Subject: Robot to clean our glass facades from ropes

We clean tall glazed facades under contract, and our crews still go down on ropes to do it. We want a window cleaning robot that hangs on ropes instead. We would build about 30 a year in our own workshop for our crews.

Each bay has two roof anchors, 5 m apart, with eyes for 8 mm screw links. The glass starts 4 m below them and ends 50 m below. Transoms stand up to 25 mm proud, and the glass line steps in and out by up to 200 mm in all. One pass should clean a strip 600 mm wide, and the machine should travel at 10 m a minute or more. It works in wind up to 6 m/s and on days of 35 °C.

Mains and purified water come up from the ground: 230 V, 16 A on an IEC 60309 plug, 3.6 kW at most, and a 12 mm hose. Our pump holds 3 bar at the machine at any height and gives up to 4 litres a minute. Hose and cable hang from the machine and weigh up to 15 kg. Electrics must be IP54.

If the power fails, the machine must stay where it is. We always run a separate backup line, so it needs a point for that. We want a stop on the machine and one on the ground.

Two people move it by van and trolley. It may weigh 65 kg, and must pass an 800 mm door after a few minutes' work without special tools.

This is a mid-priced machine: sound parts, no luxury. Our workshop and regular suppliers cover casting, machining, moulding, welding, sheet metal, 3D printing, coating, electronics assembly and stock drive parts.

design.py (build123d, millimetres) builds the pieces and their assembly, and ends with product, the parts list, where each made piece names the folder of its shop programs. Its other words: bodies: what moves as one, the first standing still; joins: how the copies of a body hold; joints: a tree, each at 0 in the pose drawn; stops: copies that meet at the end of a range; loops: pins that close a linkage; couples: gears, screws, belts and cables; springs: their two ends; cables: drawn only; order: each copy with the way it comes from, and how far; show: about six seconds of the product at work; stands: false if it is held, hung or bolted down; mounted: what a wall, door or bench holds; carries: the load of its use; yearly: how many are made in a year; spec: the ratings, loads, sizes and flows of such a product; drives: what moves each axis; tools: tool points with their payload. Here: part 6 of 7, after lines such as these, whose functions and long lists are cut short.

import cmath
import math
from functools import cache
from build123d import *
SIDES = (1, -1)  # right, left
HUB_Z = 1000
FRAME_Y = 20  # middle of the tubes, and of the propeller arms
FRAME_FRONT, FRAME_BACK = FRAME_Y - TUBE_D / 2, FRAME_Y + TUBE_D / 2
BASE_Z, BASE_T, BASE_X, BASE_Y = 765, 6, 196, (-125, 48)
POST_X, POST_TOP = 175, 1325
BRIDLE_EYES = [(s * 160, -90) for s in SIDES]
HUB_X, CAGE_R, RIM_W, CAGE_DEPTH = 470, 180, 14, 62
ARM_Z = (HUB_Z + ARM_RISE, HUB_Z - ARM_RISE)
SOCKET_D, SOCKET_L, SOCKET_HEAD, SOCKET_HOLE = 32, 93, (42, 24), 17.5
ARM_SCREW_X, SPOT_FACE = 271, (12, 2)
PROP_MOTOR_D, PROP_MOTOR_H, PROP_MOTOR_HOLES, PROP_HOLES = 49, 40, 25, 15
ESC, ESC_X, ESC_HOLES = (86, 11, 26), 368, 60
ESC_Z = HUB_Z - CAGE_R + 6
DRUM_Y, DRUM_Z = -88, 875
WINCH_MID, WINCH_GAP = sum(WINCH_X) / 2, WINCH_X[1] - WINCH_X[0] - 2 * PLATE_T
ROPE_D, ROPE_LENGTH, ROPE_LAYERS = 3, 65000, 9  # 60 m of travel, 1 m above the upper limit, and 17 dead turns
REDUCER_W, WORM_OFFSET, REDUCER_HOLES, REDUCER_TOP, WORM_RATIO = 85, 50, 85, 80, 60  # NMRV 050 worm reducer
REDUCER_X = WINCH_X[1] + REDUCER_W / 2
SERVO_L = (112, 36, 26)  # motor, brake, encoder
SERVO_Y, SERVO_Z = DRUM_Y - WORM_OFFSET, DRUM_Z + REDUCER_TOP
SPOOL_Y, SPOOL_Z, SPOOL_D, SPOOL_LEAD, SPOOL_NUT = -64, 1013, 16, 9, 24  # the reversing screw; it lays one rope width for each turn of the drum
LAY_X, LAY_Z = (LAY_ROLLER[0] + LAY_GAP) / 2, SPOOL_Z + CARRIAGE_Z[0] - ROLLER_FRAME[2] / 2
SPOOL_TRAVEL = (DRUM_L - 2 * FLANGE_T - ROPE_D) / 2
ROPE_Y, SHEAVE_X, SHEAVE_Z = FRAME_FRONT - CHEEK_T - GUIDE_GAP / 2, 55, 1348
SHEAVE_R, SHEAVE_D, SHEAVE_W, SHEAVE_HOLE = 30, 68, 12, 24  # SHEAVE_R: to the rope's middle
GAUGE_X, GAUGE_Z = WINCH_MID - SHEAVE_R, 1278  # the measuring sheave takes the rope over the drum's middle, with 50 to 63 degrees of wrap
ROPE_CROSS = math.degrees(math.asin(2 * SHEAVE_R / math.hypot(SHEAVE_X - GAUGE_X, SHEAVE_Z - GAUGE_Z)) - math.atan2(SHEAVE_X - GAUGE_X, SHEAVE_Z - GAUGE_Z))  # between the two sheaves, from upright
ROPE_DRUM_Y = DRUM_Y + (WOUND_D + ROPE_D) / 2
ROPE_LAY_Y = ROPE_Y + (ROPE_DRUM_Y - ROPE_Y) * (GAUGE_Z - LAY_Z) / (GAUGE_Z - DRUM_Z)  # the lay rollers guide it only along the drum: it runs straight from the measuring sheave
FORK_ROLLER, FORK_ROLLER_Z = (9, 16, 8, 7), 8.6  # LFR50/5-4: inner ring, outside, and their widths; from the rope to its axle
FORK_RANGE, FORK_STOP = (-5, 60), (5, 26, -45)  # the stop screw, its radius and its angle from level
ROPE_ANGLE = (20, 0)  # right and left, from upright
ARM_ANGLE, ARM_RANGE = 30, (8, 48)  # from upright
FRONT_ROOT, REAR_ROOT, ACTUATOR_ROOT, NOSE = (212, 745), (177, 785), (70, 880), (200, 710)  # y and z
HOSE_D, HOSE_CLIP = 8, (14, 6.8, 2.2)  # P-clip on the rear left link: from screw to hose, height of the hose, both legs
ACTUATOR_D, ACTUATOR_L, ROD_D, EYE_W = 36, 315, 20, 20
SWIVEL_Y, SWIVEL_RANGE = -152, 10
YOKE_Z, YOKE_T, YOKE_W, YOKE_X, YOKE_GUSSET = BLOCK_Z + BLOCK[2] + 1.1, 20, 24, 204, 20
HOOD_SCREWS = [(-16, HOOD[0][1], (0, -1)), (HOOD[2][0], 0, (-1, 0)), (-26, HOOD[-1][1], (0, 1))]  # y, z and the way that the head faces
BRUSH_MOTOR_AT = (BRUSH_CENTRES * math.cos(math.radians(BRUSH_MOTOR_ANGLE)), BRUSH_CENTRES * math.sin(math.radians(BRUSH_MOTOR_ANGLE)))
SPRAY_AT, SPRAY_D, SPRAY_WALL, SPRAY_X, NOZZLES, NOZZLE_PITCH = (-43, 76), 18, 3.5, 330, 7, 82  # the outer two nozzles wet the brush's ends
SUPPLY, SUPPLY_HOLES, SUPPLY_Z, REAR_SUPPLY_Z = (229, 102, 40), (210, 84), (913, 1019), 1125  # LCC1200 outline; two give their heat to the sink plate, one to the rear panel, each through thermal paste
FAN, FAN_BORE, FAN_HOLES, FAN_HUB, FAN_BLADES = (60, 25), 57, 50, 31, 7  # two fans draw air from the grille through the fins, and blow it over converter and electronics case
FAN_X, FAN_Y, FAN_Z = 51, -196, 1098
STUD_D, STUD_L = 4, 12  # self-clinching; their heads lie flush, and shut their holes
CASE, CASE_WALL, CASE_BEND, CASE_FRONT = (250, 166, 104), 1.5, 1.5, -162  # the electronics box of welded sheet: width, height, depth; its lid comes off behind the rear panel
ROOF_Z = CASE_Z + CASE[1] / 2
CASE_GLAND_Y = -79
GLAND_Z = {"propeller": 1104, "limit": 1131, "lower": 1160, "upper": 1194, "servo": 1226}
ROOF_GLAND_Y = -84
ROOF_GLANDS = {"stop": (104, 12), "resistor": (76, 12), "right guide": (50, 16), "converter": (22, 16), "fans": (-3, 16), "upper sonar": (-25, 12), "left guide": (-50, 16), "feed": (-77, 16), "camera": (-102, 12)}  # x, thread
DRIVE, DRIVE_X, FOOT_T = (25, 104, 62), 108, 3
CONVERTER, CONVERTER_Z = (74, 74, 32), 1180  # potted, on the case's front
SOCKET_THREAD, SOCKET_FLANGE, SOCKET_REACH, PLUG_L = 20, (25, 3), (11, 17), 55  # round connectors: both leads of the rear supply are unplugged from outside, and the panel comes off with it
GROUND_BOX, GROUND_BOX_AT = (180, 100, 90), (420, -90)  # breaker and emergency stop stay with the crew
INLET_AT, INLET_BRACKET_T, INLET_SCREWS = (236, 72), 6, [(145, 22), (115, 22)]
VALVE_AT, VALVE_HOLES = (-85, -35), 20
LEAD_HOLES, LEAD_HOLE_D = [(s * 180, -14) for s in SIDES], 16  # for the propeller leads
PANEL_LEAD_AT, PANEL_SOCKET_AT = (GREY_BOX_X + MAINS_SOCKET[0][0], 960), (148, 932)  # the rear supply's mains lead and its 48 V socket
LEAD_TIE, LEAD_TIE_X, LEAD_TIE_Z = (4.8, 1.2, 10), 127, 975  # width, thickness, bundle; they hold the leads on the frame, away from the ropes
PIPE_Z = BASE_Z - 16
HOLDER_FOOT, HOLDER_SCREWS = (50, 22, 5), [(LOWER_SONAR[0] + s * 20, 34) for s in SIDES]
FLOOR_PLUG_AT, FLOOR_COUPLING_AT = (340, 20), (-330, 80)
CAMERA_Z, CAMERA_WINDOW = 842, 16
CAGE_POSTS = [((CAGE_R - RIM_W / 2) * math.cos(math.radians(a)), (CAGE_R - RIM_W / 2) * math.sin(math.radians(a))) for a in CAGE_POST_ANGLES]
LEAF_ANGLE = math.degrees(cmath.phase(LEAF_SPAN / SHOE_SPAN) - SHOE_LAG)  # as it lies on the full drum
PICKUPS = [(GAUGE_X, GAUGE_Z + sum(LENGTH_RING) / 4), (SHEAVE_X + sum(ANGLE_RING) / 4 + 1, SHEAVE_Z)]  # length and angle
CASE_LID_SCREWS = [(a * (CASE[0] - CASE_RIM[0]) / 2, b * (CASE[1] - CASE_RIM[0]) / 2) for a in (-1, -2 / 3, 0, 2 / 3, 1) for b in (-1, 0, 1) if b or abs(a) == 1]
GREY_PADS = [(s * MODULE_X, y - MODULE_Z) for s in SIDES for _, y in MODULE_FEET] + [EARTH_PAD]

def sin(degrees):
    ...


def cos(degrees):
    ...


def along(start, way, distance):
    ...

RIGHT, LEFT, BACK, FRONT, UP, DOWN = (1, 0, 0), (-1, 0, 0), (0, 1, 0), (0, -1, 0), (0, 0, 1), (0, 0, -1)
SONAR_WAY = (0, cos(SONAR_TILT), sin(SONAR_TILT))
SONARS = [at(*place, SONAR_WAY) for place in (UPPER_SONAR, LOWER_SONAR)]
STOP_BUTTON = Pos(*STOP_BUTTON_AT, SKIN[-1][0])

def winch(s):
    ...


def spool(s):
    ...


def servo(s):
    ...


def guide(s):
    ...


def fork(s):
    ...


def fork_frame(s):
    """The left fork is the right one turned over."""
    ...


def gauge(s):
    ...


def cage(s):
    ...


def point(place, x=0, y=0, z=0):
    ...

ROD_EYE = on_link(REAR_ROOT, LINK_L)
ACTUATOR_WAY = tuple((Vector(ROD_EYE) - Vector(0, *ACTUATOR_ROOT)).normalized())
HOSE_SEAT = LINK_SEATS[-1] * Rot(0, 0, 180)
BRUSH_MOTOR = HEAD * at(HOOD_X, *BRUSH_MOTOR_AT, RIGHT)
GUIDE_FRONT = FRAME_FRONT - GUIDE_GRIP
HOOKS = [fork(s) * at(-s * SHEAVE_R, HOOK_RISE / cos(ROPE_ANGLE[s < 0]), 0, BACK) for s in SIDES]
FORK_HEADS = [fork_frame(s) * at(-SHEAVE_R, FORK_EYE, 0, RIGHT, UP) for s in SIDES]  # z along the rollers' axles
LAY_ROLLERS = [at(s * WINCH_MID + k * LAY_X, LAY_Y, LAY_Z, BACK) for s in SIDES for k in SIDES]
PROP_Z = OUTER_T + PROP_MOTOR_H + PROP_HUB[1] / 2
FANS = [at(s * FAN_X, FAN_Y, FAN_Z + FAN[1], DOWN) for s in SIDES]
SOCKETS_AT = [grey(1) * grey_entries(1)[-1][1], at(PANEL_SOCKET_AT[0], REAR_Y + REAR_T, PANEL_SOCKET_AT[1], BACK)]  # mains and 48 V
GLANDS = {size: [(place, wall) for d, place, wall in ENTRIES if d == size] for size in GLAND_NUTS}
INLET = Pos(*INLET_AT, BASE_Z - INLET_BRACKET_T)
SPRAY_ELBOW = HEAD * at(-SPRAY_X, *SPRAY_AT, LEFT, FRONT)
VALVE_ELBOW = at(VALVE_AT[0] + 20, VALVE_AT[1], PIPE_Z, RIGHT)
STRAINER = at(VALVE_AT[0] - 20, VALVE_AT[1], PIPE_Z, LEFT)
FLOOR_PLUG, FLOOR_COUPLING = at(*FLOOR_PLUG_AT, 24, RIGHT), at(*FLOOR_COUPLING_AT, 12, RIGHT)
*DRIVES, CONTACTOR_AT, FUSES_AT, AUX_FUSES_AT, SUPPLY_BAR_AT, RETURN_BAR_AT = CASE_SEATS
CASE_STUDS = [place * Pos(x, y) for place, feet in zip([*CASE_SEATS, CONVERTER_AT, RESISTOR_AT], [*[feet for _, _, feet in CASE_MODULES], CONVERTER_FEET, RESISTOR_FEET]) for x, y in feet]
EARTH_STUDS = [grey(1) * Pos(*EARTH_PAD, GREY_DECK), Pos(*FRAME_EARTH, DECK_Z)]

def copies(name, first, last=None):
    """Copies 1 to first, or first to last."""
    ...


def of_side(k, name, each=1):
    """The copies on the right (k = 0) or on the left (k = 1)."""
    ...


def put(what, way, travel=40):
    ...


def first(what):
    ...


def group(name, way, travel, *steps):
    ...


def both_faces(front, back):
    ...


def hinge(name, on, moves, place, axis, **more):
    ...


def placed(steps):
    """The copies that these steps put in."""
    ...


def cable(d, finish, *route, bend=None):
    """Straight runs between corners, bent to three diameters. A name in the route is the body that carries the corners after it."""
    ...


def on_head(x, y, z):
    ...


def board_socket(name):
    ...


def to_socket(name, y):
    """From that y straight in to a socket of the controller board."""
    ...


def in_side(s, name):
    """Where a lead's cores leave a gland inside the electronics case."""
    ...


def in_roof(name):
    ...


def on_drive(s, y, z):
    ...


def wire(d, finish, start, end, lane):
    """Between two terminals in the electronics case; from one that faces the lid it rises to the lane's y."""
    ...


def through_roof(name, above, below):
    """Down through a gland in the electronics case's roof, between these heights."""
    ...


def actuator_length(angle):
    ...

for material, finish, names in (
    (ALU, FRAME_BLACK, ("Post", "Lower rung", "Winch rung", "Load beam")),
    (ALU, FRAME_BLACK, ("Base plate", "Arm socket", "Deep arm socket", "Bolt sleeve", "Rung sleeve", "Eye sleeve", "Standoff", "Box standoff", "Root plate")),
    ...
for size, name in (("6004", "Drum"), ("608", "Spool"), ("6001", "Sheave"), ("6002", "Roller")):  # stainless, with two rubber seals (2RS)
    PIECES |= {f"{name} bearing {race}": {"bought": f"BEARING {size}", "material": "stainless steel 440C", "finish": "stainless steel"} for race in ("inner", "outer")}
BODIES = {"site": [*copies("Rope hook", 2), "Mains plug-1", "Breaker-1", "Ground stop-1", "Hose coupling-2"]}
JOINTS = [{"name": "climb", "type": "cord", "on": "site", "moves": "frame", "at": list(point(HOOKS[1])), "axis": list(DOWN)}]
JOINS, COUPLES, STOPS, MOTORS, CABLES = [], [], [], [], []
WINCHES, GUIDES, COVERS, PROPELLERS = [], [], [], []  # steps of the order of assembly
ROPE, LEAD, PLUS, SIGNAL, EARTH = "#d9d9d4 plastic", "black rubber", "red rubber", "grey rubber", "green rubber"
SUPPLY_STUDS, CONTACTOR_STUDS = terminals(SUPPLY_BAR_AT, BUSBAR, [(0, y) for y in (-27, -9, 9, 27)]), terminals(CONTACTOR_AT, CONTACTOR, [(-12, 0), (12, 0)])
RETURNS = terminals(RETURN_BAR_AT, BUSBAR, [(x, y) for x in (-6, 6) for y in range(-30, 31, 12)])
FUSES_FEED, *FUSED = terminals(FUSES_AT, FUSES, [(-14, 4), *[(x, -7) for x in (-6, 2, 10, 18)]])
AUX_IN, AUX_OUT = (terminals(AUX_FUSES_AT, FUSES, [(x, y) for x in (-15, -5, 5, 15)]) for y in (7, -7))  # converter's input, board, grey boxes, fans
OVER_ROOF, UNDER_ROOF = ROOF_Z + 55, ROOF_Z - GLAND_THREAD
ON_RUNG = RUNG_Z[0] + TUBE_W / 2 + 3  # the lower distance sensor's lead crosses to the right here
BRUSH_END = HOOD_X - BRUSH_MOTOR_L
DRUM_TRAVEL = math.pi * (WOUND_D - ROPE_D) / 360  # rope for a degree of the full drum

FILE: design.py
for k, (s, side) in enumerate(zip(SIDES, ("right", "left"))):
    def mine(name, each=1):
        return of_side(k, name, each)

    def one(name):
        return f"{name}-{k + 1}"

    out, inward, hand = (s, 0, 0), (-s, 0, 0), side.capitalize()
    inner_plate, outer_plate = (f"Winch plate {letter}-1" for letter in ("CB", "DA")[k])
    spool_rings, sheave_rings, roller_rings = (list(zip(mine(f"{name} inner", 2), mine(f"{name} outer", 2))) for name in ("Spool bearing", "Sheave bearing", "Fork roller"))
    (guide_sheave, gauge_sheave), (front_leg, rear_leg), fork_bars, fork_bushes = (mine(name, 2) for name in ("Sheave", "Fork leg", "Fork bar", "Fork bush"))
    tubes, propeller, posts = [one("Long arm tube"), one("Arm tube")][::s], f"{hand} propeller-1", len(CAGE_POSTS)
    drum_screw, spool_screw = f"Pulley set screw-{k + 1}", f"Pulley set screw-{k + 3}"
    rope_way, fork_way = (tuple(Vector(point(fork_frame(s), *way)) - Vector(point(fork(s)))) for way in (BACK, RIGHT))
    BODIES |= {
        f"{side} drum": [*map(one, ("Drum", "Drum shaft", "Drum sleeve", "Wound rope", "Anchor washer", "Anchor screw", "Reducer wheel", "Shaft washer", "Shaft screw", "Drum pulley", "Drum key", "Reducer key", "Drum bearing inner")), drum_screw],
        f"{side} rotor": [one("Servo rotor"), one("Reducer worm")],
        f"{side} spool screw": [one("Reversing screw"), one("Spool pulley"), one("Limit switch shaft"), *mine("Spool bearing inner", 2), spool_screw],
        f"{side} carriage": [one("Carriage"), one("Reversing nut"), one("Nut set screw"), one("Roller frame"), *mine("Roller frame screw", 2), *mine("Lay pin", 2)],
        f"{side} sheave": [guide_sheave, sheave_rings[0][1]],
        f"{side} measuring sheave": [gauge_sheave, sheave_rings[1][1], one("Length ring")],
        f"{side} fork": [front_leg, rear_leg, *fork_bars, *fork_bushes, *mine("Fork screw", 8), *mine("Fork pin", 2), *mine("Fork roller inner", 2), one("Angle ring")],
        f"{side} propeller": [one("Propeller motor bell"), propeller, *mine("Propeller screw", 2)],
        f"{side} fan": [one("Fan rotor")],
    }
    swing = [angle - ROPE_ANGLE[k] for angle in FORK_RANGE]
    JOINTS += [
        hinge(f"{side} winch", "frame", f"{side} drum", point(winch(s)), LEFT),
        hinge(f"{side} servo", "frame", f"{side} rotor", point(servo(s)), UP),
        hinge(f"{side} spool screw", "frame", f"{side} spool screw", point(spool(s)), LEFT),
        {"name": f"{side} spooling", "type": "slide", "on": "frame", "moves": f"{side} carriage", "at": list(point(spool(s))), "axis": list(out), "range": [-SPOOL_TRAVEL, SPOOL_TRAVEL]},
        hinge(f"{side} sheave", "frame", f"{side} sheave", point(guide(s)), (0, s, 0)),
        hinge(f"{side} measuring sheave", "frame", f"{side} measuring sheave", point(gauge(s)), (0, -s, 0)),
        hinge(f"{side} rope guide", "frame", f"{side} fork", point(guide(s)), (0, s, 0), range=swing, holds_by="load"),
        hinge(f"{side} propeller", "frame", f"{side} propeller", point(cage(s), z=PROP_Z), (0, s, 0)),
        hinge(f"{side} fan", "frame", f"{side} fan", point(FANS[k]), UP),
    ]
    for n, way in enumerate(SIDES):
        lay, lean = f"{side} lay roller {n + 1}", f"{side} fork roller {n + 1}"
        BODIES |= {lay: [mine("Lay roller", 2)[n]], lean: [roller_rings[n][1]]}
        JOINTS += [hinge(lay, f"{side} carriage", lay, point(LAY_ROLLERS[2 * k + n]), BACK), hinge(lean, f"{side} fork", lean, point(FORK_HEADS[k], way * FORK_ROLLER_Z), fork_way)]
    STOPS += [{"joint": f"{side} rope guide", "at": angle, "between": [rear_leg, one("Fork stop")]} for angle in swing]
    STOPS += [{"joint": f"{side} spooling", "at": end, "between": [one("Reversing nut"), one("Reversing screw")]} for end in (-SPOOL_TRAVEL, SPOOL_TRAVEL)]  # there the nut turns back
    COUPLES += [
        {"follows": f"{side} servo", "drive": f"{side} winch", "ratio": WORM_RATIO, "between": [one("Reducer worm"), one("Reducer wheel")], "unit": True},
        {"follows": f"{side} spool screw", "drive": f"{side} winch", "between": [one("Spool pulley"), one("Drum pulley")], "belt": one("Spool belt")},
        {"follows": f"{side} spooling", "drive": f"{side} spool screw", "ratio": SPOOL_LEAD / 360, "between": [one("Reversing nut"), one("Reversing screw")], "unit": True},  # one stroke of the to and fro
    ]
    MOTORS += [
        # The reducer's rating, 900 N on a full drum; the drive is set to 20 A, which gives 2.5 N m x 60 x 0.6 with the worm running and 53 N m from rest.
        {"joint": f"{side} winch", "by": [one("Servo stator"), one("Servo rotor")], "rated": 58, "peak": 90, "speed": 280, "brake": True},
        {"joint": f"{side} propeller", "by": [one("Propeller motor stator"), one("Propeller motor bell")], "rated": 0.6, "peak": 1, "speed": 54000},  # 22 N of thrust at 9,000 rpm
    ]
    JOINS += [[one("Drum bearing inner"), one("Drum shaft"), "press"], [spool_rings[1][1], outer_plate, "press"]] + [[inner, one("Reversing screw"), "press"] for inner, _ in spool_rings]
    JOINS += [[outer, wheel, "press"] for (_, outer), wheel in zip(sheave_rings, (guide_sheave, gauge_sheave))] + [[bush, leg, "press"] for bush, leg in zip(fork_bushes, (front_leg, rear_leg))]
    JOINS += [[pin, one("Roller frame"), "press"] for pin in mine("Lay pin", 2)] + [[pin, bar, "press"] for pin in mine("Fork pin", 2) for bar in fork_bars]
    JOINS += [[one("Wound rope"), one("Drum"), "linked"], [one("Length ring"), gauge_sheave, "glue"], [one("Angle ring"), front_leg, "glue"],
              [one("Insert"), f"{hand} lower cover-1", "press"]]  # the insert is melted in
    JOINS += [[f"{hand} {a}-1", b, "glue"] for a, b in (("upper cover", f"{hand} lower cover-1"), ("lens", f"{hand} lower cover-1"), ("blade", "Visor-1"), ("blade", "Crown-1"))]
    JOINS += [[one("Post"), other, "weld"] for other in ("Base plate-1", "Lower rung-1", "Winch rung-1", "Load beam-1", one("Arm socket"), one("Deep arm socket"), *mine("Standoff", 4))]  # TIG
    JOINS += [[one("Root plate"), other, "weld"] for other in ("Base plate-1", "Lower rung-1")]
    JOINS += [[plug, tube, "press"] for plug, tube in zip(mine("Tube plug", 2), tubes)]
    JOINS += [[collar_copy, tube, "clamp"] for collar_copy, tube in zip(mine("Arm clamp", 2), tubes)]
    JOINS += [[strap, tube, "tie"] for strap, tube in zip(mine("Lead tie", 2), (one("Post"), "Load beam-1"))]

    drum = group(f"{side} drum", out, 140, first(one("Drum shaft")), put(one("Drum key"), (0, s, 0), 15), put(one("Drum"), inward, 130), put(one("Drum sleeve"), inward, 80),
                 *group(f"{side} anchor", (0, -s, 0), 45, first(one("Anchor screw")), put(one("Anchor washer"), (0, s, 0), 15)), {"put": [one("Wound rope")], "in_place": "wound"},
                 put([one("Drum bearing inner"), one("Drum bearing outer")], inward, 50), put(one("Reducer key"), (0, s, 0), 15))
    spooler = group(f"{side} spooler", out, 60, first([one("Reversing screw"), one("Reversing nut")]), put(one("Carriage"), out, 85), put(one("Nut set screw"), UP, 12),
                    *group(f"{side} lay rollers", DOWN, 15, first(one("Roller frame")), put(mine("Lay roller", 2), UP, 15), put(mine("Lay pin", 2), BACK, 40)), put(mine("Roller frame screw", 2), DOWN, 20),
                    put(list(spool_rings[0]), inward, 50), put(list(spool_rings[1]), out, 30))
    gearing = group(f"{side} gearing", out, 110, first([one("Reducer case"), one("Reducer wheel"), one("Reducer worm")]), put(outer_plate, inward, 20), put(mine("Reducer screw", 4), inward, 30))
    WINCHES += group(
        f"{side} winch", FRONT, 220, first(inner_plate), *drum, *spooler, put(mine("Tie rod", 3), out, 100), put(copies("Tie screw", 6 * k + 1, 6 * k + 3), inward, 25), *gearing, put(copies("Tie screw", 6 * k + 4, 6 * k + 6), out, 25),
        put(one("Shaft washer"), out, 10), put(one("Shaft screw"), out, 20),
        put([*map(one, ("Servo stator", "Servo rotor", "Servo brake", "Servo encoder"))], UP, 40), put(mine("Servo screw", 4), UP, 180),
        put([one("Limit switch"), one("Limit switch shaft")], out, 25), put(mine("Limit switch screw", 2), out, 70),
        put([one("Drum pulley"), one("Spool pulley")], inward, 30), put([drum_screw, spool_screw], (0, s, 0), 10), {"put": [one("Spool belt")], "in_place": "wound"})
    rollers = group(f"{side} fork rollers", FRONT, 15, first(fork_bars[1]), put(mine("Fork pin", 2), fork_way, 12), put([*roller_rings[0], *roller_rings[1]], fork_way, 20), put(fork_bars[0], fork_way, 12))
    the_fork = group(f"{side} fork", rope_way, 80, first(rear_leg), put(fork_bushes[1], BACK, 10), *rollers, put(mine("Fork screw", 8)[4:], BACK, 15),
                     *group(f"{side} front leg", FRONT, 10, first(front_leg), put([fork_bushes[0], one("Angle ring")], FRONT, 10)), put(mine("Fork screw", 8)[:4], FRONT, 15))
    GUIDES += group(f"{side} guide", UP, 70, first(guide_sheave), put(list(sheave_rings[0]), FRONT, 15), *both_faces(*mine("Sheave spacer", 2)), *the_fork, *both_faces(*mine("Fork washer", 2)))
    GUIDES += group(f"{side} gauge", DOWN, 60, first(gauge_sheave), put(list(sheave_rings[1]), FRONT, 15), put(one("Length ring"), FRONT, 10), *both_faces(*mine("Gauge spacer", 2)))
    COVERS += group(f"{side} cover", out, 130, first(f"{hand} lower cover-1"), put(one("Insert"), DOWN, 10), put(f"{hand} upper cover-1", UP, 20), put(f"{hand} lens-1", out, 20))
    PROPELLERS += group(
        f"{side} propeller unit", out, 80, first(one("Outer cage")), put([one("Propeller motor stator"), one("Propeller motor bell")], BACK), put(mine("Propeller motor screw", 4), FRONT, 15), put(propeller, BACK, 15),
        put(mine("Propeller screw", 2), BACK, 15), put(mine("Arm clamp", 2), BACK, 20), put(tubes, inward, 50), put(mine("Tube plug", 2), out, 15), put(mine("Clamp screw", 8), FRONT, 35),
        put(one("Speed controller"), BACK), put(mine("Speed controller screw", 2), FRONT, 15), put(mine("Cage post", posts), BACK, 20), put(of_side(2 * k, "Cage screw", posts), FRONT, 15), put(one("Inner cage"), BACK, 20),
        put(of_side(2 * k + 1, "Cage screw", posts), BACK, 15))

    def sided(*places):
        return [(s * x, y, z) for x, y, z in places]

    gland_y, drive_y = CASE_GLAND_Y, point(DRIVES[k], z=DRIVE[2])[1]
    esc_z, limit_z, servo_z, guide_x, tie_y = GLAND_Z["propeller"], GLAND_Z["limit"], GLAND_Z["servo"], ROOF_GLANDS["right guide"][0], FRAME_FRONT - LEAD_TIE[2] / 2
    over_guide = point(fork(s), -s * SHEAVE_R, -SHEAVE_R * math.tan(math.radians(ROPE_ANGLE[k] + ROPE_CROSS) / 2))
    over_gauge = point(gauge(s), s * SHEAVE_R, SHEAVE_R * math.tan(math.radians(ROPE_CROSS) / 2))
    between = (s * (SHEAVE_X + GAUGE_X) / 2, ROPE_Y, (SHEAVE_Z + GAUGE_Z) / 2)
    CABLES += [
        cable(ROPE_D, ROPE, "site", point(HOOKS[k]), "frame", over_guide, between, bend=SHEAVE_R),
        cable(ROPE_D, ROPE, between, over_gauge, (s * WINCH_MID, ROPE_Y, GAUGE_Z - SHEAVE_R), f"{side} carriage", *sided((WINCH_MID, ROPE_LAY_Y, LAY_Z + 8), (WINCH_MID, ROPE_LAY_Y, LAY_Z - 8)), "frame", (s * WINCH_MID, ROPE_DRUM_Y, DRUM_Z + 4), bend=SHEAVE_R),
        cable(10, "orange rubber", point(in_side(s, "servo")), *sided((REDUCER_X, gland_y, servo_z), (REDUCER_X, SERVO_Y, servo_z - 10), (REDUCER_X, SERVO_Y, SERVO_Z + sum(SERVO_L) + 14))),
        cable(5, "orange rubber", point(in_side(s, "servo")), *sided((DRIVE_X - 8, gland_y, servo_z), (DRIVE_X - 8, gland_y, 1200), (DRIVE_X - 8, drive_y, 1200))),  # its cores
        cable(10, LEAD, point(in_side(s, "propeller")), *sided((LEAD_HOLES[0][0], gland_y, esc_z), (POST_X, tie_y, esc_z), (POST_X, tie_y, 950), (*LEAD_HOLES[0], 890), (*LEAD_HOLES[0], 722),
                                                              (245, -12, 722), (288, -8, 770), (290, 17, ESC_Z), (ESC_X - ESC[0] / 2, 17, ESC_Z))),  # 48 V and CAN to the speed controller
        cable(3, SIGNAL, point(in_side(s, "propeller")), *sided((102, -66, esc_z), (88, -64, 1140), (26, -64, 1222)), *to_socket(f"{side} propeller", -120)),  # its CAN pair
        cable(4, SIGNAL, *sided((192, SPOOL_Y - 10, SPOOL_Z + 24), (192, gland_y, limit_z), (DRIVE_X - 5, gland_y, limit_z), (DRIVE_X - 5, drive_y, limit_z))),
        cable(6, LEAD, *sided((ESC_X + ESC[0] / 2, 8, ESC_Z), (445, 7.2, ESC_Z), (HUB_X, 7.2, 865), (HUB_X, 7.2, HUB_Z - PROP_MOTOR_D / 2 + 2))),
        wire(3, SIGNAL, on_drive(s, -126, 1215), board_socket(f"{side} drive"), -126),
        cable(4, LEAD, *sided((FAN_X - 8, FAN_Y + FAN[0] / 2 - 1, FAN_Z + FAN[1]), (62, CASE_FRONT - 4, 1160), (62, CASE_FRONT - 4, ROOF_Z + 24)), (ROOF_GLANDS["fans"][0] + 4 * s, -112, OVER_ROOF - 12),
              *[(x + 2 * s, y, z) for x, y, z in through_roof("fans", OVER_ROOF - 12, ROOF_Z)], point(in_roof("fans"))),
    ]
    for route, (x, y) in (([(GAUGE_X, 16, GAUGE_Z), (GAUGE_X, 30, GAUGE_Z), (148, 30, GAUGE_Z), (148, tie_y, GAUGE_Z), (148, tie_y, 1302), (114, tie_y, 1302), (114, -76, 1322)], (2, 0)),
                          ([(PICKUPS[1][0], GUIDE_FRONT - 8, PICKUPS[1][1]), (PICKUPS[1][0], -90, PICKUPS[1][1])], (-1, -1.8)), ([(PICKUPS[0][0], GUIDE_FRONT - 8, PICKUPS[0][1])], (-1, 1.8))):
        CABLES.append(cable(3, SIGNAL, *sided(*route, (guide_x + x, ROOF_GLAND_Y + y, min(route[-1][2], 1322)), (guide_x + x, ROOF_GLAND_Y + y, ROOF_Z - 20)), *to_socket(f"{side} guide", -105)))

BODIES |= {
    "front links": [*copies("Link", 2), *copies("Link bush", 4), "Link tie-1", *copies("Link screw", 2)],
    "rear links": [*copies("Link", 3, 4), *copies("Link bush", 5, 8), "Link tie-2", *copies("Link screw", 3, 4), "Hose clip band-1", "Hose clip liner-1"],
    "actuator": ["Actuator tube-1", "Eye bush-1"],
    "actuator rod": ["Actuator rod-1", "Eye bush-2"],
    "carrier": [*copies("Carrier cheek", 2), "Carrier block-1", *copies("Carrier screw", 4), *copies("Head pin", 2), *copies("Clip", 4, 5), "Swivel sleeve-1", "Swivel washer-1", "Swivel bolt-1", *copies("Centring spring", 2), *copies("Seat screw", 2)],
    "roller": ["Roller shaft-1", "Roller key-1", *copies("Brush key", 3), *copies("Main brush", 2), *copies("Brush screw", 8), *copies("Roller bearing inner", 2), "Short roller spacer-1", "Long roller spacer-1", *copies("Roller washer", 2),
               *copies("Roller screw", 2), "Roller pulley-1"],
    "brush motor shaft": ["Brush motor shaft-1", "Motor pulley-1", "Pulley set screw-5"],
}
REACH = [actuator_length(angle) - actuator_length(ARM_ANGLE) for angle in ARM_RANGE]
JOINTS += [
    hinge("front links", "frame", "front links", (0, *FRONT_ROOT), LEFT),
    hinge("rear links", "frame", "rear links", (0, *REAR_ROOT), LEFT),
    hinge("carrier", "rear links", "carrier", ROD_EYE, RIGHT),
    hinge("actuator", "frame", "actuator", (0, *ACTUATOR_ROOT), LEFT),
    {"name": "reach", "type": "slide", "on": "actuator", "moves": "actuator rod", "at": list(ROD_EYE), "axis": list(ACTUATOR_WAY), "range": REACH},
    hinge("head swivel", "carrier", "head", on_head(0, SWIVEL_Y, YOKE_Z), UP, range=[-SWIVEL_RANGE, SWIVEL_RANGE]),
    hinge("roller", "head", "roller", on_head(0, 0, 0), LEFT),
    hinge("brush motor", "head", "brush motor shaft", point(BRUSH_MOTOR), LEFT),
]
STOPS += [{"joint": "head swivel", "at": s * SWIVEL_RANGE, "between": ["Swivel stop-1", "Carrier block-1"]} for s in SIDES]
COUPLES += [
    {"follows": "climb", "drive": "left winch", "ratio": DRUM_TRAVEL, "drum": "Wound rope-2"},
    {"follows": "brush motor", "drive": "roller", "between": ["Motor pulley-1", "Roller pulley-1"], "belt": "Brush belt-1"},
]
MOTORS += [
    {"joint": "reach", "by": ["Actuator tube-1", "Actuator rod-1"], "rated": 500, "peak": 750, "speed": 20, "brake": True},
    {"joint": "roller", "by": ["Brush motor-1", "Brush motor shaft-1"], "rated": 2.5, "peak": 5, "speed": 2400},
]
JOINS += [[f"Standoff-{k}", tube, "weld"] for tube, numbers in (("Load beam-1", (9, 10, 12, 14)), ("Winch rung-1", (11, 13))) for k in numbers] + [[post, "Lower rung-1", "weld"] for post in copies("Box standoff", 4)]
JOINS += [[tube, "Load beam-1", "weld"] for tube in (*copies("Bolt sleeve", 2), "Eye sleeve-1")] + [[tube, "Winch rung-1", "weld"] for tube in copies("Rung sleeve", 4)]
JOINS += [[bush, f"Link-{k // 2 + 1}", "press"] for k, bush in enumerate(copies("Link bush", 8))]
JOINS += [[pin, "Yoke-1", "press"] for pin in copies("Swivel bush", 2)] + [[nut_copy, "Bulkhead-1", "press"] for nut_copy in copies("Clinch nut", 4)]
JOINS += [["Roller bearing outer-1", "Right head plate-1", "press"], ["Crown-1", "Visor-1", "glue"]] + [[half, "Roller shaft-1", "clamp"] for half in copies("Main brush", 2)]
JOINS += [[part, "Case shell-1", "weld"] for part in ("Right case side-1", "Left case side-1", "Case rim-1", *copies("Case foot", 2))] + [[f"{hand} case side-1", "Case rim-1", "weld"] for hand in ("Right", "Left")]  # TIG, tight all round
JOINS += [[part, "Case shell-1", "press"] for part in copies("Case stud", len(CASE_STUDS)) + copies("Board post", 4)] + [[part, "Sink plate-1", "press"] for part in copies("Duct stud", 4)]
JOINS += [[part, f"Box plate-{1 + (k >= len(GREY_PADS))}", "press"] for k, part in enumerate(copies("Plate nut", 9))] + [[part, "Air duct-1", "press"] for part in copies("Fan insert", 4)]
JOINS += [["Folded fins-1", "Sink plate-1", "glue"], ["Case gasket-1", "Case rim-1", "glue"]]  # the fins with heat-conducting epoxy


def link_pair(k):
    """The steps for the front (k = 0) or the rear (k = 1) links."""
    bush = copies("Link bush", 4 * k + 1, 4 * k + 4)
    right, left = of_side(k, "Link", 2)
    return group(f"link pair {k + 1}", BACK, 80, first(f"Link tie-{k + 1}"), *group(f"right link {k + 1}", RIGHT, 20, first(right), put(bush[0], RIGHT, 10), put(bush[1], LEFT, 10)),
                 *group(f"left link {k + 1}", LEFT, 20, first(left), put(bush[2], LEFT, 10), put(bush[3], RIGHT, 10)), put(f"Link screw-{2 * k + 1}", RIGHT, 20), *[put(["Hose clip band-1", "Hose clip liner-1"], LEFT, 15)] * k, put(f"Link screw-{2 * k + 2}", LEFT, 20))


def from_behind(what, way, travel):
    """In through a box's mouth, and then the last stretch against that way."""
    return {"put": what, "path": [[part * travel for part in way], [0, 100, 0]]}


def both_sides(right, left, travel=20):
    return [put(right, RIGHT, travel), put(left, LEFT, travel)]


def glands(way, in_case):
    """The steps for the glands that point that way, and for their nuts, in the electronics case or in the grey boxes."""
    found = [(name, k + 1) for name, entries in zip(("Small", "Large", "Supply"), GLANDS.values()) for k, (place, _) in enumerate(entries)
             if (place.position.Y < FRAME_FRONT) == in_case and place.z_axis.direction == Vector(way)]
    return [put([f"{name} gland-{k}" for name, k in found], way, 12), from_behind([f"{name} gland nut-{k}" for name, k in found], [-part for part in way], 9)]


def sonar_steps(k):
    return [put(f"Distance sensor-{k}", SONAR_WAY, 45), put(f"Distance sensor nut-{k}", [-part for part in SONAR_WAY], 35)]


def hood_screws(k):
    return put([f"Hood screw-{k + 1}", f"Hood screw-{k + 4}"], (0, *HOOD_SCREWS[k][2]), 12)


HEAD_STEPS = [
    first("Roller shaft-1"), put(copies("Brush key", 3), BACK, 10), *both_faces("Main brush-2", "Main brush-1"), put(copies("Brush screw", 4), BACK, 70), put(copies("Brush screw", 5, 8), FRONT, 70),
    *group("right end", RIGHT, 160, first("Right head plate-1"), put(["Roller bearing inner-1", "Roller bearing outer-1"], RIGHT, 15)),
    *group("left end", LEFT, 160, first("Left head plate-1"), put(["Roller bearing inner-2", "Roller bearing outer-2"], RIGHT, 15)),
    put("Hood-1", FRONT, 130), *map(hood_screws, range(3)), put("Cross bar-1", FRONT, 20), put(copies("Bar screw", 2) + copies("Seat screw", 3, 4), FRONT),
    *both_sides("Short roller spacer-1", "Long roller spacer-1", 140), put("Roller key-1", BACK, 10),
    *group("brush drive", RIGHT, 170, first("Motor plate-1"), put(["Brush motor-1", "Brush motor shaft-1"], LEFT, 35), put(copies("Brush motor screw", 4), RIGHT, 15), put("Motor pulley-1", RIGHT, 25), put("Pulley set screw-5", BACK, 10)),
    put(copies("Motor plate screw", 2), RIGHT, 20), put("Roller pulley-1", RIGHT, 125), {"put": ["Brush belt-1"], "in_place": "wound"}, put("Belt guard-1", RIGHT, 125), put(copies("Guard screw", 2), RIGHT, 12),
    put("Spray bar-1", RIGHT, 2 * SPRAY_X + 10), put(copies("Spray set screw", 2), BACK, 30), put(copies("Nozzle", NOZZLES), BACK, 10), *both_sides("Blanking plug-1", "Hose elbow-2", 12),
    *both_sides("Roller washer-1", "Roller washer-2", 45), *both_sides("Roller screw-1", "Roller screw-2", 60),
    *group("yoke", UP, 20, first("Yoke-1"), put("Swivel bush-1", DOWN, 12), put("Swivel bush-2", UP, 12), put("Swivel stop-1", UP, 30)), put(copies("Yoke screw", 4), UP),
]

CASE_STEPS = [
    first("Case shell-1"), put(copies("Case stud", 14) + copies("Board post", 4), FRONT, 15), put(copies("Case stud", 15, 16), BACK, 15), put(copies("Case stud", 17, 18), DOWN, 15),
    *both_sides("Right case side-1", "Left case side-1"), put("Case rim-1", BACK, 10), put(copies("Case foot", 2), DOWN, 10), put("Case gasket-1", BACK, 10),
    *[{"put": [f"Servo drive-{k + 1}"], "path": [[0, STUD_L, 0], [-10 * s, 0, 0], [0, 100, 0]]} for k, s in enumerate(SIDES)],
    put(["Controller board-1", "Contactor-1", "Fuse block-1", "Auxiliary fuse holder-1", "Supply bar-1", "Return bar-1"], BACK, 110), put(copies("Board screw", 4) + copies("Case nut", 14), BACK, 110),
    put("Converter-1", FRONT, 15), put(copies("Case nut", 15, 16), FRONT, 12), put(["Brake resistor-1", "Antenna-1"], UP, 15), put(copies("Case nut", 17, 18), UP, 12), from_behind(["Antenna nut-1"], DOWN, 12), *glands(UP, True),
]
COOLER_STEPS = [
    first("Sink plate-1"), put(copies("Duct stud", 4), BACK, 15), put("Folded fins-1", FRONT, 10), put(copies("Power supply", 2), BACK, 10), put(copies("Earth washer", 3, 10), FRONT, 5), put(copies("Supply screw", 8), FRONT, 12),
    *group("duct", FRONT, 70, first("Air duct-1"), put(copies("Fan insert", 4), UP, 10), *[put([f"Fan frame-{k}", f"Fan rotor-{k}"], UP, 10) for k in (1, 2)], put(copies("Fan screw", 4), UP, 35)), put(copies("Duct nut", 4), FRONT, 12),
]
ORDER = [
    first("Base plate-1"), put(copies("Post", 2), UP), put(["Lower rung-1", "Winch rung-1", "Load beam-1"], BACK, 50), *both_sides(["Arm socket-1", "Deep arm socket-1"], ["Arm socket-2", "Deep arm socket-2"], 35),
    put("Eye sleeve-1", UP), put(copies("Bolt sleeve", 2) + copies("Rung sleeve", 4) + copies("Standoff", 14) + copies("Box standoff", 4), BACK, 45), put(copies("Root plate", 2), BACK, 60),
    put(copies("Bridle eye", 2) + copies("Grommet", 2), DOWN, 20), put(copies("Bridle eye nut", 2), UP, 15), put("Safety eye-1", UP, 125), put("Safety eye nut-1", DOWN, 20),
    *group("valve", DOWN, 20, first("Water valve-1"), *both_sides("Hose elbow-1", "Strainer-1", 12), put("Hose coupling-1", LEFT, 15)), put(copies("Valve screw", 2), UP, 15),
    put("Inlet bracket-1", DOWN, 20), put(copies("Bracket screw", 2), DOWN, 15), *[put(f"Earth {name}-2", UP, 10) for name in ("washer", "lug", "screw")],
    *WINCHES, put(copies("Winch foot screw", 8), DOWN, 20), put(copies("Winch back screw", 4), BACK, 60),
    {"group": "leaves", "steps": [first(copies("Pressure leaf", 2)), put(copies("Pressure shoe", 2), UP, 10), put(copies("Shoe screw", 4), (0, -sin(LEAF_ANGLE), -cos(LEAF_ANGLE)), 12)]},
    {"put": ["@leaves"], "path": [[0, -14, 5], [0, -150, 0]]}, put(copies("Leaf clamp", 2), BACK, 60), put(copies("Leaf screw", 4), DOWN, 15), put("Winch guard-1", RIGHT, 340), put(copies("Winch guard screw", 4), BACK, 12),
    *group("lower sensor", DOWN, 20, first("Sensor holder-1"), *sonar_steps(2)), put(copies("Holder screw", 2), DOWN, 15),
    put("Rear guide cheek-1", FRONT, 20), put(copies("Guide spacer", 2), FRONT, 20), put("Front guide cheek-1", FRONT, 20), put(copies("Guide bolt", 2), FRONT, 125), put(copies("Guide nut", 2), BACK, 15), *GUIDES,
    *group("sheave pins", BACK, 95, first(copies("Sheave pin", 2)), put(copies("Sheave pin washer", 2), FRONT, 90)), put(copies("Sheave nut washer", 2), FRONT, 20), put(copies("Sheave pin nut", 2), FRONT, 20),
    put(copies("Load pin", 2), BACK, 85), put(copies("Flag screw", 2) + copies("Fork stop", 2), BACK, 20), put(copies("Load pin circlip", 2), FRONT, 10),
    put(copies("Length sensor", 2) + copies("Angle sensor", 2) + copies("Rope keeper", 4), FRONT, 70),
    put(copies("Rubber mount", 4), UP, 12), *group("electronics", FRONT, 130, *CASE_STEPS), put(copies("Mount screw", 4), UP, 15), *glands(RIGHT, True), *glands(LEFT, True),
    {"put": ["Case lid-1"], "path": [[0, 10, 0], [0, 0, -8], [0, 100, 0]]}, put(copies("Case lid screw", len(CASE_LID_SCREWS)), BACK, 15), {"put": copies("Lead tie", 4), "in_place": "tied"},
    *group("bulkhead", FRONT, 60, first("Bulkhead-1"), put(copies("Clinch nut", 2), LEFT, 5), put(copies("Clinch nut", 3, 4), RIGHT, 5), put([*copies("Sink post", 4), "Camera-1"], FRONT),
           put(copies("Sink screw", 5, 8) + copies("Camera screw", 2), BACK, 12)),
    put(copies("Bulkhead screw", 4), FRONT, 50), *group("cooler", FRONT, 70, *COOLER_STEPS), put(copies("Sink screw", 4), FRONT, 15),
    put("Nose tie-1", BACK), *both_sides("Nose screw-1", "Nose screw-2"), *link_pair(1), *link_pair(0), put(copies("Eye spacer", 2), UP, 30),
    put(["Actuator tube-1", "Actuator rod-1", *copies("Eye bush", 2)], (0, 0.3, 1), 60),
    *group("carrier", (0, 1, 1), 90, first("Carrier block-1"), put(copies("Carrier cheek", 2), DOWN, 20), put(copies("Carrier screw", 4), UP, 25), put(copies("Seat screw", 2), BACK, 12)),
    put(copies("Root pin", 3) + copies("Head pin", 2), LEFT, 85), put(copies("Clip", 5), FRONT, 12),
    put(copies("Centring spring", 2), BACK, 10), *group("head", UP, 20, *HEAD_STEPS), put("Swivel sleeve-1", UP, 25), put("Swivel washer-1", UP, 10), put("Swivel bolt-1", UP, 45),
    *group("centre cover", FRONT, 120, first("Visor-1"), put("Crown-1", UP, 20), put(["Right blade-1", "Left blade-1"], FRONT, 20)),
    *both_sides(copies("Cover washer", 2), copies("Cover washer", 3, 4), 12), *both_sides(copies("Visor screw", 2), copies("Visor screw", 3, 4), 12),
    *COVERS, put(copies("Cover washer", 5, 6), DOWN, 15), put(copies("Ledge screw", 2), DOWN, 15),
    *group("top cover", UP, 150, first("Top cover-1"), *sonar_steps(1), put("Stop button-1", UP, 50), put("Stop button nut-1", DOWN, 45)), put(copies("Cover washer", 7, 16), BACK, 15), put(copies("Cover screw", 10), BACK, 15),
    {"group": "rear panel", "steps": [first("Rear panel-1"), put("Power supply-3", FRONT, 20), put(copies("Earth washer", 11, 14), BACK, 5), put([*copies("Supply screw", 9, 12), "Panel grommet-1", "Panel socket-1"], BACK, 15),
                                      put("Socket nut-2", FRONT, 12)]},
    {"put": ["@rear panel"], "path": [[0, 44, 0], [0, 0, 60], [0, 30, 0], [0, 0, 460]]}, put(copies("Panel screw", 4), BACK, 15),
    put(copies("Box bracket", 2), BACK, 20), put(copies("Box bracket screw", 4), BACK, 15),
    *group("boxes", BACK, 60, first(["Mains box-1", "Driver box-1"]), *glands(FRONT, False),
           *group("box plates", BACK, 60, first(copies("Box plate", 2)), put(copies("Plate nut", 9), FRONT, 5), put(copies("Terminal block", 2) + copies("Motor driver", 2), BACK, 10), put(copies("Module screw", 8), BACK, 12)),
           put(copies("Plate screw", 8), BACK, 20), *[step for way in (RIGHT, LEFT, UP) for step in glands(way, False)], put("Mains socket-1", UP, 15), from_behind(["Socket nut-1"], DOWN, 9)),
    put(copies("Box screw", 8), BACK, 70), *[put(f"Earth {name}-1", BACK, 65) for name in ("washer", "lug", "screw")], put(copies("Box lid", 2), BACK, 20), put(copies("Box lid screw", 8), BACK, 25),
    put("Supply plug-1", UP, 15), put("Bus plug-1", BACK, 15),
    put(["Mains inlet-1", "Inlet ring-1", "Mains coupler-1"], DOWN, 20), put("Inlet nut-1", UP, 12),
    *PROPELLERS, put(copies("Arm screw", 4)[::2], UP, 45), put(copies("Arm screw", 4)[1::2], DOWN, 45), put(BODIES["site"], UP, 20),
]
MOVING = {copy for members in BODIES.values() for copy in members}
BODIES["head"] = [copy for copy in placed(HEAD_STEPS) if copy not in MOVING]
BODIES["frame"] = [copy for copy in placed(ORDER) if copy not in MOVING and copy not in BODIES["head"]]

KNOT, TIES = (0, -88, 680), [(252, 20, 747), (-248, 82, 690)]  # where the bridle holds the mains lead, and where mains lead and hose are tied up
HOSE_LOOP = [(-26, -160, 62), (-26, -85, 66), (-22, -85, 146), (-18, -160, 146), (-14, -160, SPRAY_AT[1])]  # one spare turn at the head's left end
WIRES = [  # in the electronics case: diameter, colour, both ends, and the y at which it crosses
    (4, PLUS, in_side(-1, "upper"), SUPPLY_STUDS[1], -92), (4, PLUS, in_side(-1, "lower"), SUPPLY_STUDS[2], -92), (4, PLUS, in_side(1, "lower"), SUPPLY_STUDS[0], -72),  # the three supplies
    (4, LEAD, in_side(-1, "upper"), RETURNS[1], -72), (4, LEAD, in_side(-1, "lower"), RETURNS[4], -72), (4, LEAD, in_side(1, "lower"), RETURNS[9], -92),
    (8, PLUS, SUPPLY_STUDS[3], CONTACTOR_STUDS[0], -74), (8, PLUS, CONTACTOR_STUDS[1], FUSES_FEED, -74),  # 16 mm2
    (4, PLUS, FUSED[0], on_drive(-1, -108, 1158), -96), (4, LEAD, RETURNS[3], on_drive(-1, -116, 1174), -116), (4, PLUS, FUSED[3], on_drive(1, -108, 1146), -108), (4, LEAD, RETURNS[10], on_drive(1, -116, 1150), -116),  # servo drives
    (4, PLUS, FUSED[1], in_side(-1, "propeller"), -85), (4, LEAD, RETURNS[5], in_side(-1, "propeller"), -68),
    (4, PLUS, FUSED[2], in_side(1, "propeller"), -85), (4, LEAD, RETURNS[11], in_side(1, "propeller"), -90),  # speed controllers
    (3, PLUS, SUPPLY_STUDS[3] * Pos(8, 0), AUX_IN[0], -118), (3, PLUS, AUX_OUT[0], in_roof("converter"), -100), (3, LEAD, RETURNS[0], in_roof("converter"), -100), (4, PLUS, in_roof("converter"), AUX_IN[2], -80),  # converter
    (1.6, PLUS, AUX_IN[2], AUX_IN[1], -122), (1.6, PLUS, AUX_IN[2], AUX_IN[3], -122),  # 24 V to the three fuses
    (2, PLUS, AUX_OUT[1], board_socket("feed"), -122), (2, LEAD, RETURNS[2], board_socket("feed") * Pos(0, 3), -128), (2, PLUS, AUX_OUT[3], in_roof("fans"), -95), (2, LEAD, RETURNS[6], in_roof("fans"), -95),
    (4, PLUS, AUX_OUT[2], in_roof("feed"), -80), (4, LEAD, RETURNS[7], in_roof("feed"), -100), (3, SIGNAL, in_roof("feed"), board_socket("feed"), -112), (3, SIGNAL, in_roof("feed"), board_socket("valve"), -112),
]
CABLES += [
    cable(10, LEAD, "site", point(FLOOR_PLUG), (295, FLOOR_PLUG_AT[1], 24), (295, 110, 24), (570, 110, 24), (570, GROUND_BOX_AT[1], 24), along((*GROUND_BOX_AT, 24), RIGHT, GROUND_BOX[0] / 2), bend=45),
    cable(10, LEAD, "site", along((*GROUND_BOX_AT, 24), LEFT, GROUND_BOX[0] / 2), (265, GROUND_BOX_AT[1], 24), "frame", (265, 25, 815), (165, 20, 650), (90, -55, 700), along(KNOT, UP, 25), along(KNOT, DOWN, 60), (-15, -70, 400), (30, -30, 80), (170, 35, 60), (*INLET_AT, 300), point(INLET, z=-214), bend=120),
    cable(12, "white rubber", "site", point(FLOOR_COUPLING, z=10), (TIES[1][0], FLOOR_COUPLING_AT[1], 12), "frame", along(TIES[1], UP, 25), (-235, VALVE_AT[1], PIPE_Z), point(STRAINER, z=62)),
    *[cable(4, "yellow rubber", along(KNOT, (x / 160, 0.5, 0), 7), (x, y + 4, BASE_Z - 26), (1.06 * x, y, BASE_Z - 22), (x, y - 4, BASE_Z - 26), along(KNOT, (x / 160, -0.5, 0), 7), bend=5) for x, y in BRIDLE_EYES],
    cable(5, "yellow rubber", *[along(along(KNOT, (cos(90 * k), sin(90 * k), 0), 11), DOWN, 1.4 * k) for k in range(13)]),  # the bridle's turns round the mains lead
    cable(3, "red rubber", (9 - ARM_SCREW_X, FRAME_Y + 4, ARM_Z[1] - SOCKET_HEAD[0] / 2), along(TIES[1], LEFT, 6)),
    cable(3, LEAD, (ARM_SCREW_X - 9, FRAME_Y + 4, ARM_Z[1] - SOCKET_HEAD[0] / 2), TIES[0]),
    cable(HOSE_D, "white rubber", point(VALVE_ELBOW, 8, 0, 14), (-51, 165, PIPE_Z), "rear links", point(HOSE_SEAT, 110, HOSE_CLIP[0], 20), *[point(HOSE_SEAT, x, *HOSE_CLIP[:2]) for x in (35, -120)],
          "head", on_head(-70, -185, 52), on_head(-235, -178, 56), *[on_head(x - SPRAY_X, y, z) for x, y, z in HOSE_LOOP], point(SPRAY_ELBOW, 8, 0, 14), bend=40),
    cable(10, LEAD, point(INLET, z=-10), (*INLET_AT, 937), (178, 104, 937), (178, 104, 862), (176, 96, 849)),  # inlet to the mains terminals
    cable(8, LEAD, (149, 84, 788), (149, -100, 788), (164, -152, 794), (180, -188, 830), (180, -192, 925), (SUPPLY[0] / 2, -200, 925)),  # mains to the three supplies
    cable(8, LEAD, (149, 84, 811), (149, 30, 811), (149, -20, 803), (149, -140, 803), (160, -183, 816), (160, -181, 960), (160, -200, 1010), (SUPPLY[0] / 2, -200, 1010)),
    cable(8, LEAD, (152, 99, 838), (134, 116, 836), point(SOCKETS_AT[0], z=-SOCKET_REACH[0] - 24), point(SOCKETS_AT[0], z=-SOCKET_REACH[0])),
    cable(8, LEAD, point(SOCKETS_AT[0], z=PLUG_L), *[(PANEL_LEAD_AT[0], y, z) for y, z in ((point(SOCKETS_AT[0])[1], PANEL_LEAD_AT[1]), (26, PANEL_LEAD_AT[1]), (50, 1014), (50, REAR_SUPPLY_Z - SUPPLY[1] / 2))]),
    *[cable(2.5, colour, (149, 84, z), (x + 4 * k, 94, z), (x + 4 * k, 94, 827)) for x, z in ((176, 788), (160, 811)) for k, colour in enumerate(("brown rubber", "blue rubber", EARTH))],
    cable(2.5, EARTH, (143, 96, 827), (141, 104, 774), point(EARTH_STUDS[0], 0, 28, 2.5), point(EARTH_STUDS[0], 0, 16, 2.5)),
    cable(2.5, EARTH, point(EARTH_STUDS[0], 0, 16, 2.5), point(EARTH_STUDS[0], 0, 26, 2.5), (106, 100, 777), (85, 100, 784.3), (85, 34, 784.3), point(EARTH_STUDS[1], 0, 50, 2.5), point(EARTH_STUDS[1], 0, 16, 2.5)),
    cable(11, PLUS, (-SUPPLY[0] / 2, -198, 950), (-150, -198, 950), (-198, -186, 972), (-224, -152, 995), (-219, gland_y, GLAND_Z["lower"]), point(in_side(-1, "lower"))),  # 2 x 4 mm2 from each supply
    cable(11, PLUS, (-SUPPLY[0] / 2, -198, 1005), (-197, -185, 1005), (-223, -152, 1035), (-212, -96, 1160), (-190, gland_y, GLAND_Z["upper"]), point(in_side(-1, "upper"))),
    cable(11, PLUS, (106, 50, REAR_SUPPLY_Z - SUPPLY[1] / 2), (106, 50, 1014), point(SOCKETS_AT[1], z=-58), point(SOCKETS_AT[1], z=-SOCKET_REACH[0])),
    cable(11, PLUS, point(SOCKETS_AT[1], z=PLUG_L), point(SOCKETS_AT[1], z=PLUG_L + 35), (104, 152, 886), (152, -14, 886), (152, -14, 1122), (196, -14, GLAND_Z["lower"]), (196, gland_y, GLAND_Z["lower"]), point(in_side(1, "lower"))),
    cable(10, LEAD, *[(ROOF_GLANDS["converter"][0], y, z) for y, z in ((-178, CONVERTER_Z + CONVERTER[1] / 2), (-178, ROOF_Z + 10), (-138, OVER_ROOF))], *through_roof("converter", OVER_ROOF, UNDER_ROOF)),  # 48 V in and 24 V out
    cable(10, LEAD, *through_roof("feed", OVER_ROOF, UNDER_ROOF)[::-1], (-149, -90, OVER_ROOF), (-149, -8, 1240), (-149, -8, 807), (-149, 84, 807)),  # to the grey boxes: 24 V in 2 x 2.5 mm2, CAN, enable and valve
    *[wire(*run) for run in WIRES],
    cable(7, PLUS, (-149, 84, 807), (-145, 100, 810), (-115, 96, 822), (-115, 92, 846)),
    cable(5, PLUS, (-125, 92, 857), (-141, 92, 857)),
    cable(3, SIGNAL, (-149, 84, 807), (-152, 98, 812), (-152, 98, 835)),
    cable(7, LEAD, (-88, 93, 846), (-85, 104, 807), (-85, 15, 807), (85, 15, 789.3), (85, 104, 789.3), (88, 100, 816)),  # 24 V and CAN to the brush driver
    cable(6, LEAD, (-178, 104, 879), (-178, 104, 950), (-80, 120, 945), "actuator", along((-50, *ACTUATOR_ROOT), ACTUATOR_WAY, 70), along((-ACTUATOR_D / 2, *ACTUATOR_ROOT), ACTUATOR_WAY, 70)),
    cable(5, LEAD, (-149, 84, 807), (-160, 114, 814), (-255, 114, 814), (-255, 105, 735), *[(x, HOLDER_SCREWS[0][1], PIPE_Z - 1) for x in (-170, VALVE_AT[0])], (VALVE_AT[0], VALVE_AT[1] + 53, PIPE_Z - 1)),  # to the valve, behind the sensor holder
    cable(8, LEAD, (112, 100, 816), (135, 114, 795), (320, 114, 795), (285, 200, 660), (150, 330, 700), "head", on_head(BRUSH_END - 30, BRUSH_MOTOR_AT[0] - 15, -130), on_head(BRUSH_END - 45, *BRUSH_MOTOR_AT), on_head(BRUSH_END, *BRUSH_MOTOR_AT), bend=70),
    cable(4, SIGNAL, (-14, -195, CAMERA_Z), (-129, -187, CAMERA_Z), (-129, -186, 1090), (-104, -167, 1200), (-104, -165, ROOF_Z + 8), (-106, -110, 1287), *through_roof("camera", 1287, 1222), (-66, -124, 1206), *to_socket("camera", -132)),
    cable(5, "yellow rubber", point(STOP_BUTTON, z=-43), point(STOP_BUTTON, z=-66), (152, 5, 1334), (152, tie_y - 2, 1307), (113, tie_y, 1307), (115, -50, 1298), *through_roof("stop", 1296, 1226), (66, -104, 1212), *to_socket("stop", -125)),
    cable(4, SIGNAL, point(SONARS[1], z=-40), point(SONARS[1], z=-56), (-104, -3, 720), (-106, 54, 728), (-106, 54, ON_RUNG), (-80, FRAME_Y, ON_RUNG), (112, FRAME_Y, ON_RUNG),
          (143, -2, 910), (143, -6, 950), (143, -6, 1150), (170, -30, GLAND_Z["upper"]), (170, gland_y, GLAND_Z["upper"]),
          (66, gland_y, GLAND_Z["upper"]), *to_socket("lower sonar", -105)),
    cable(4, SIGNAL, point(SONARS[0], z=-40), point(SONARS[0], z=-56), (-152, tie_y, 1335), (-152, tie_y, 1307), (-113, tie_y, 1307), (-116, -98, 1330), (-25, -108, 1322), *through_roof("upper sonar", 1295, 1222), (-12, -135, 1190), *to_socket("upper sonar", -135)),
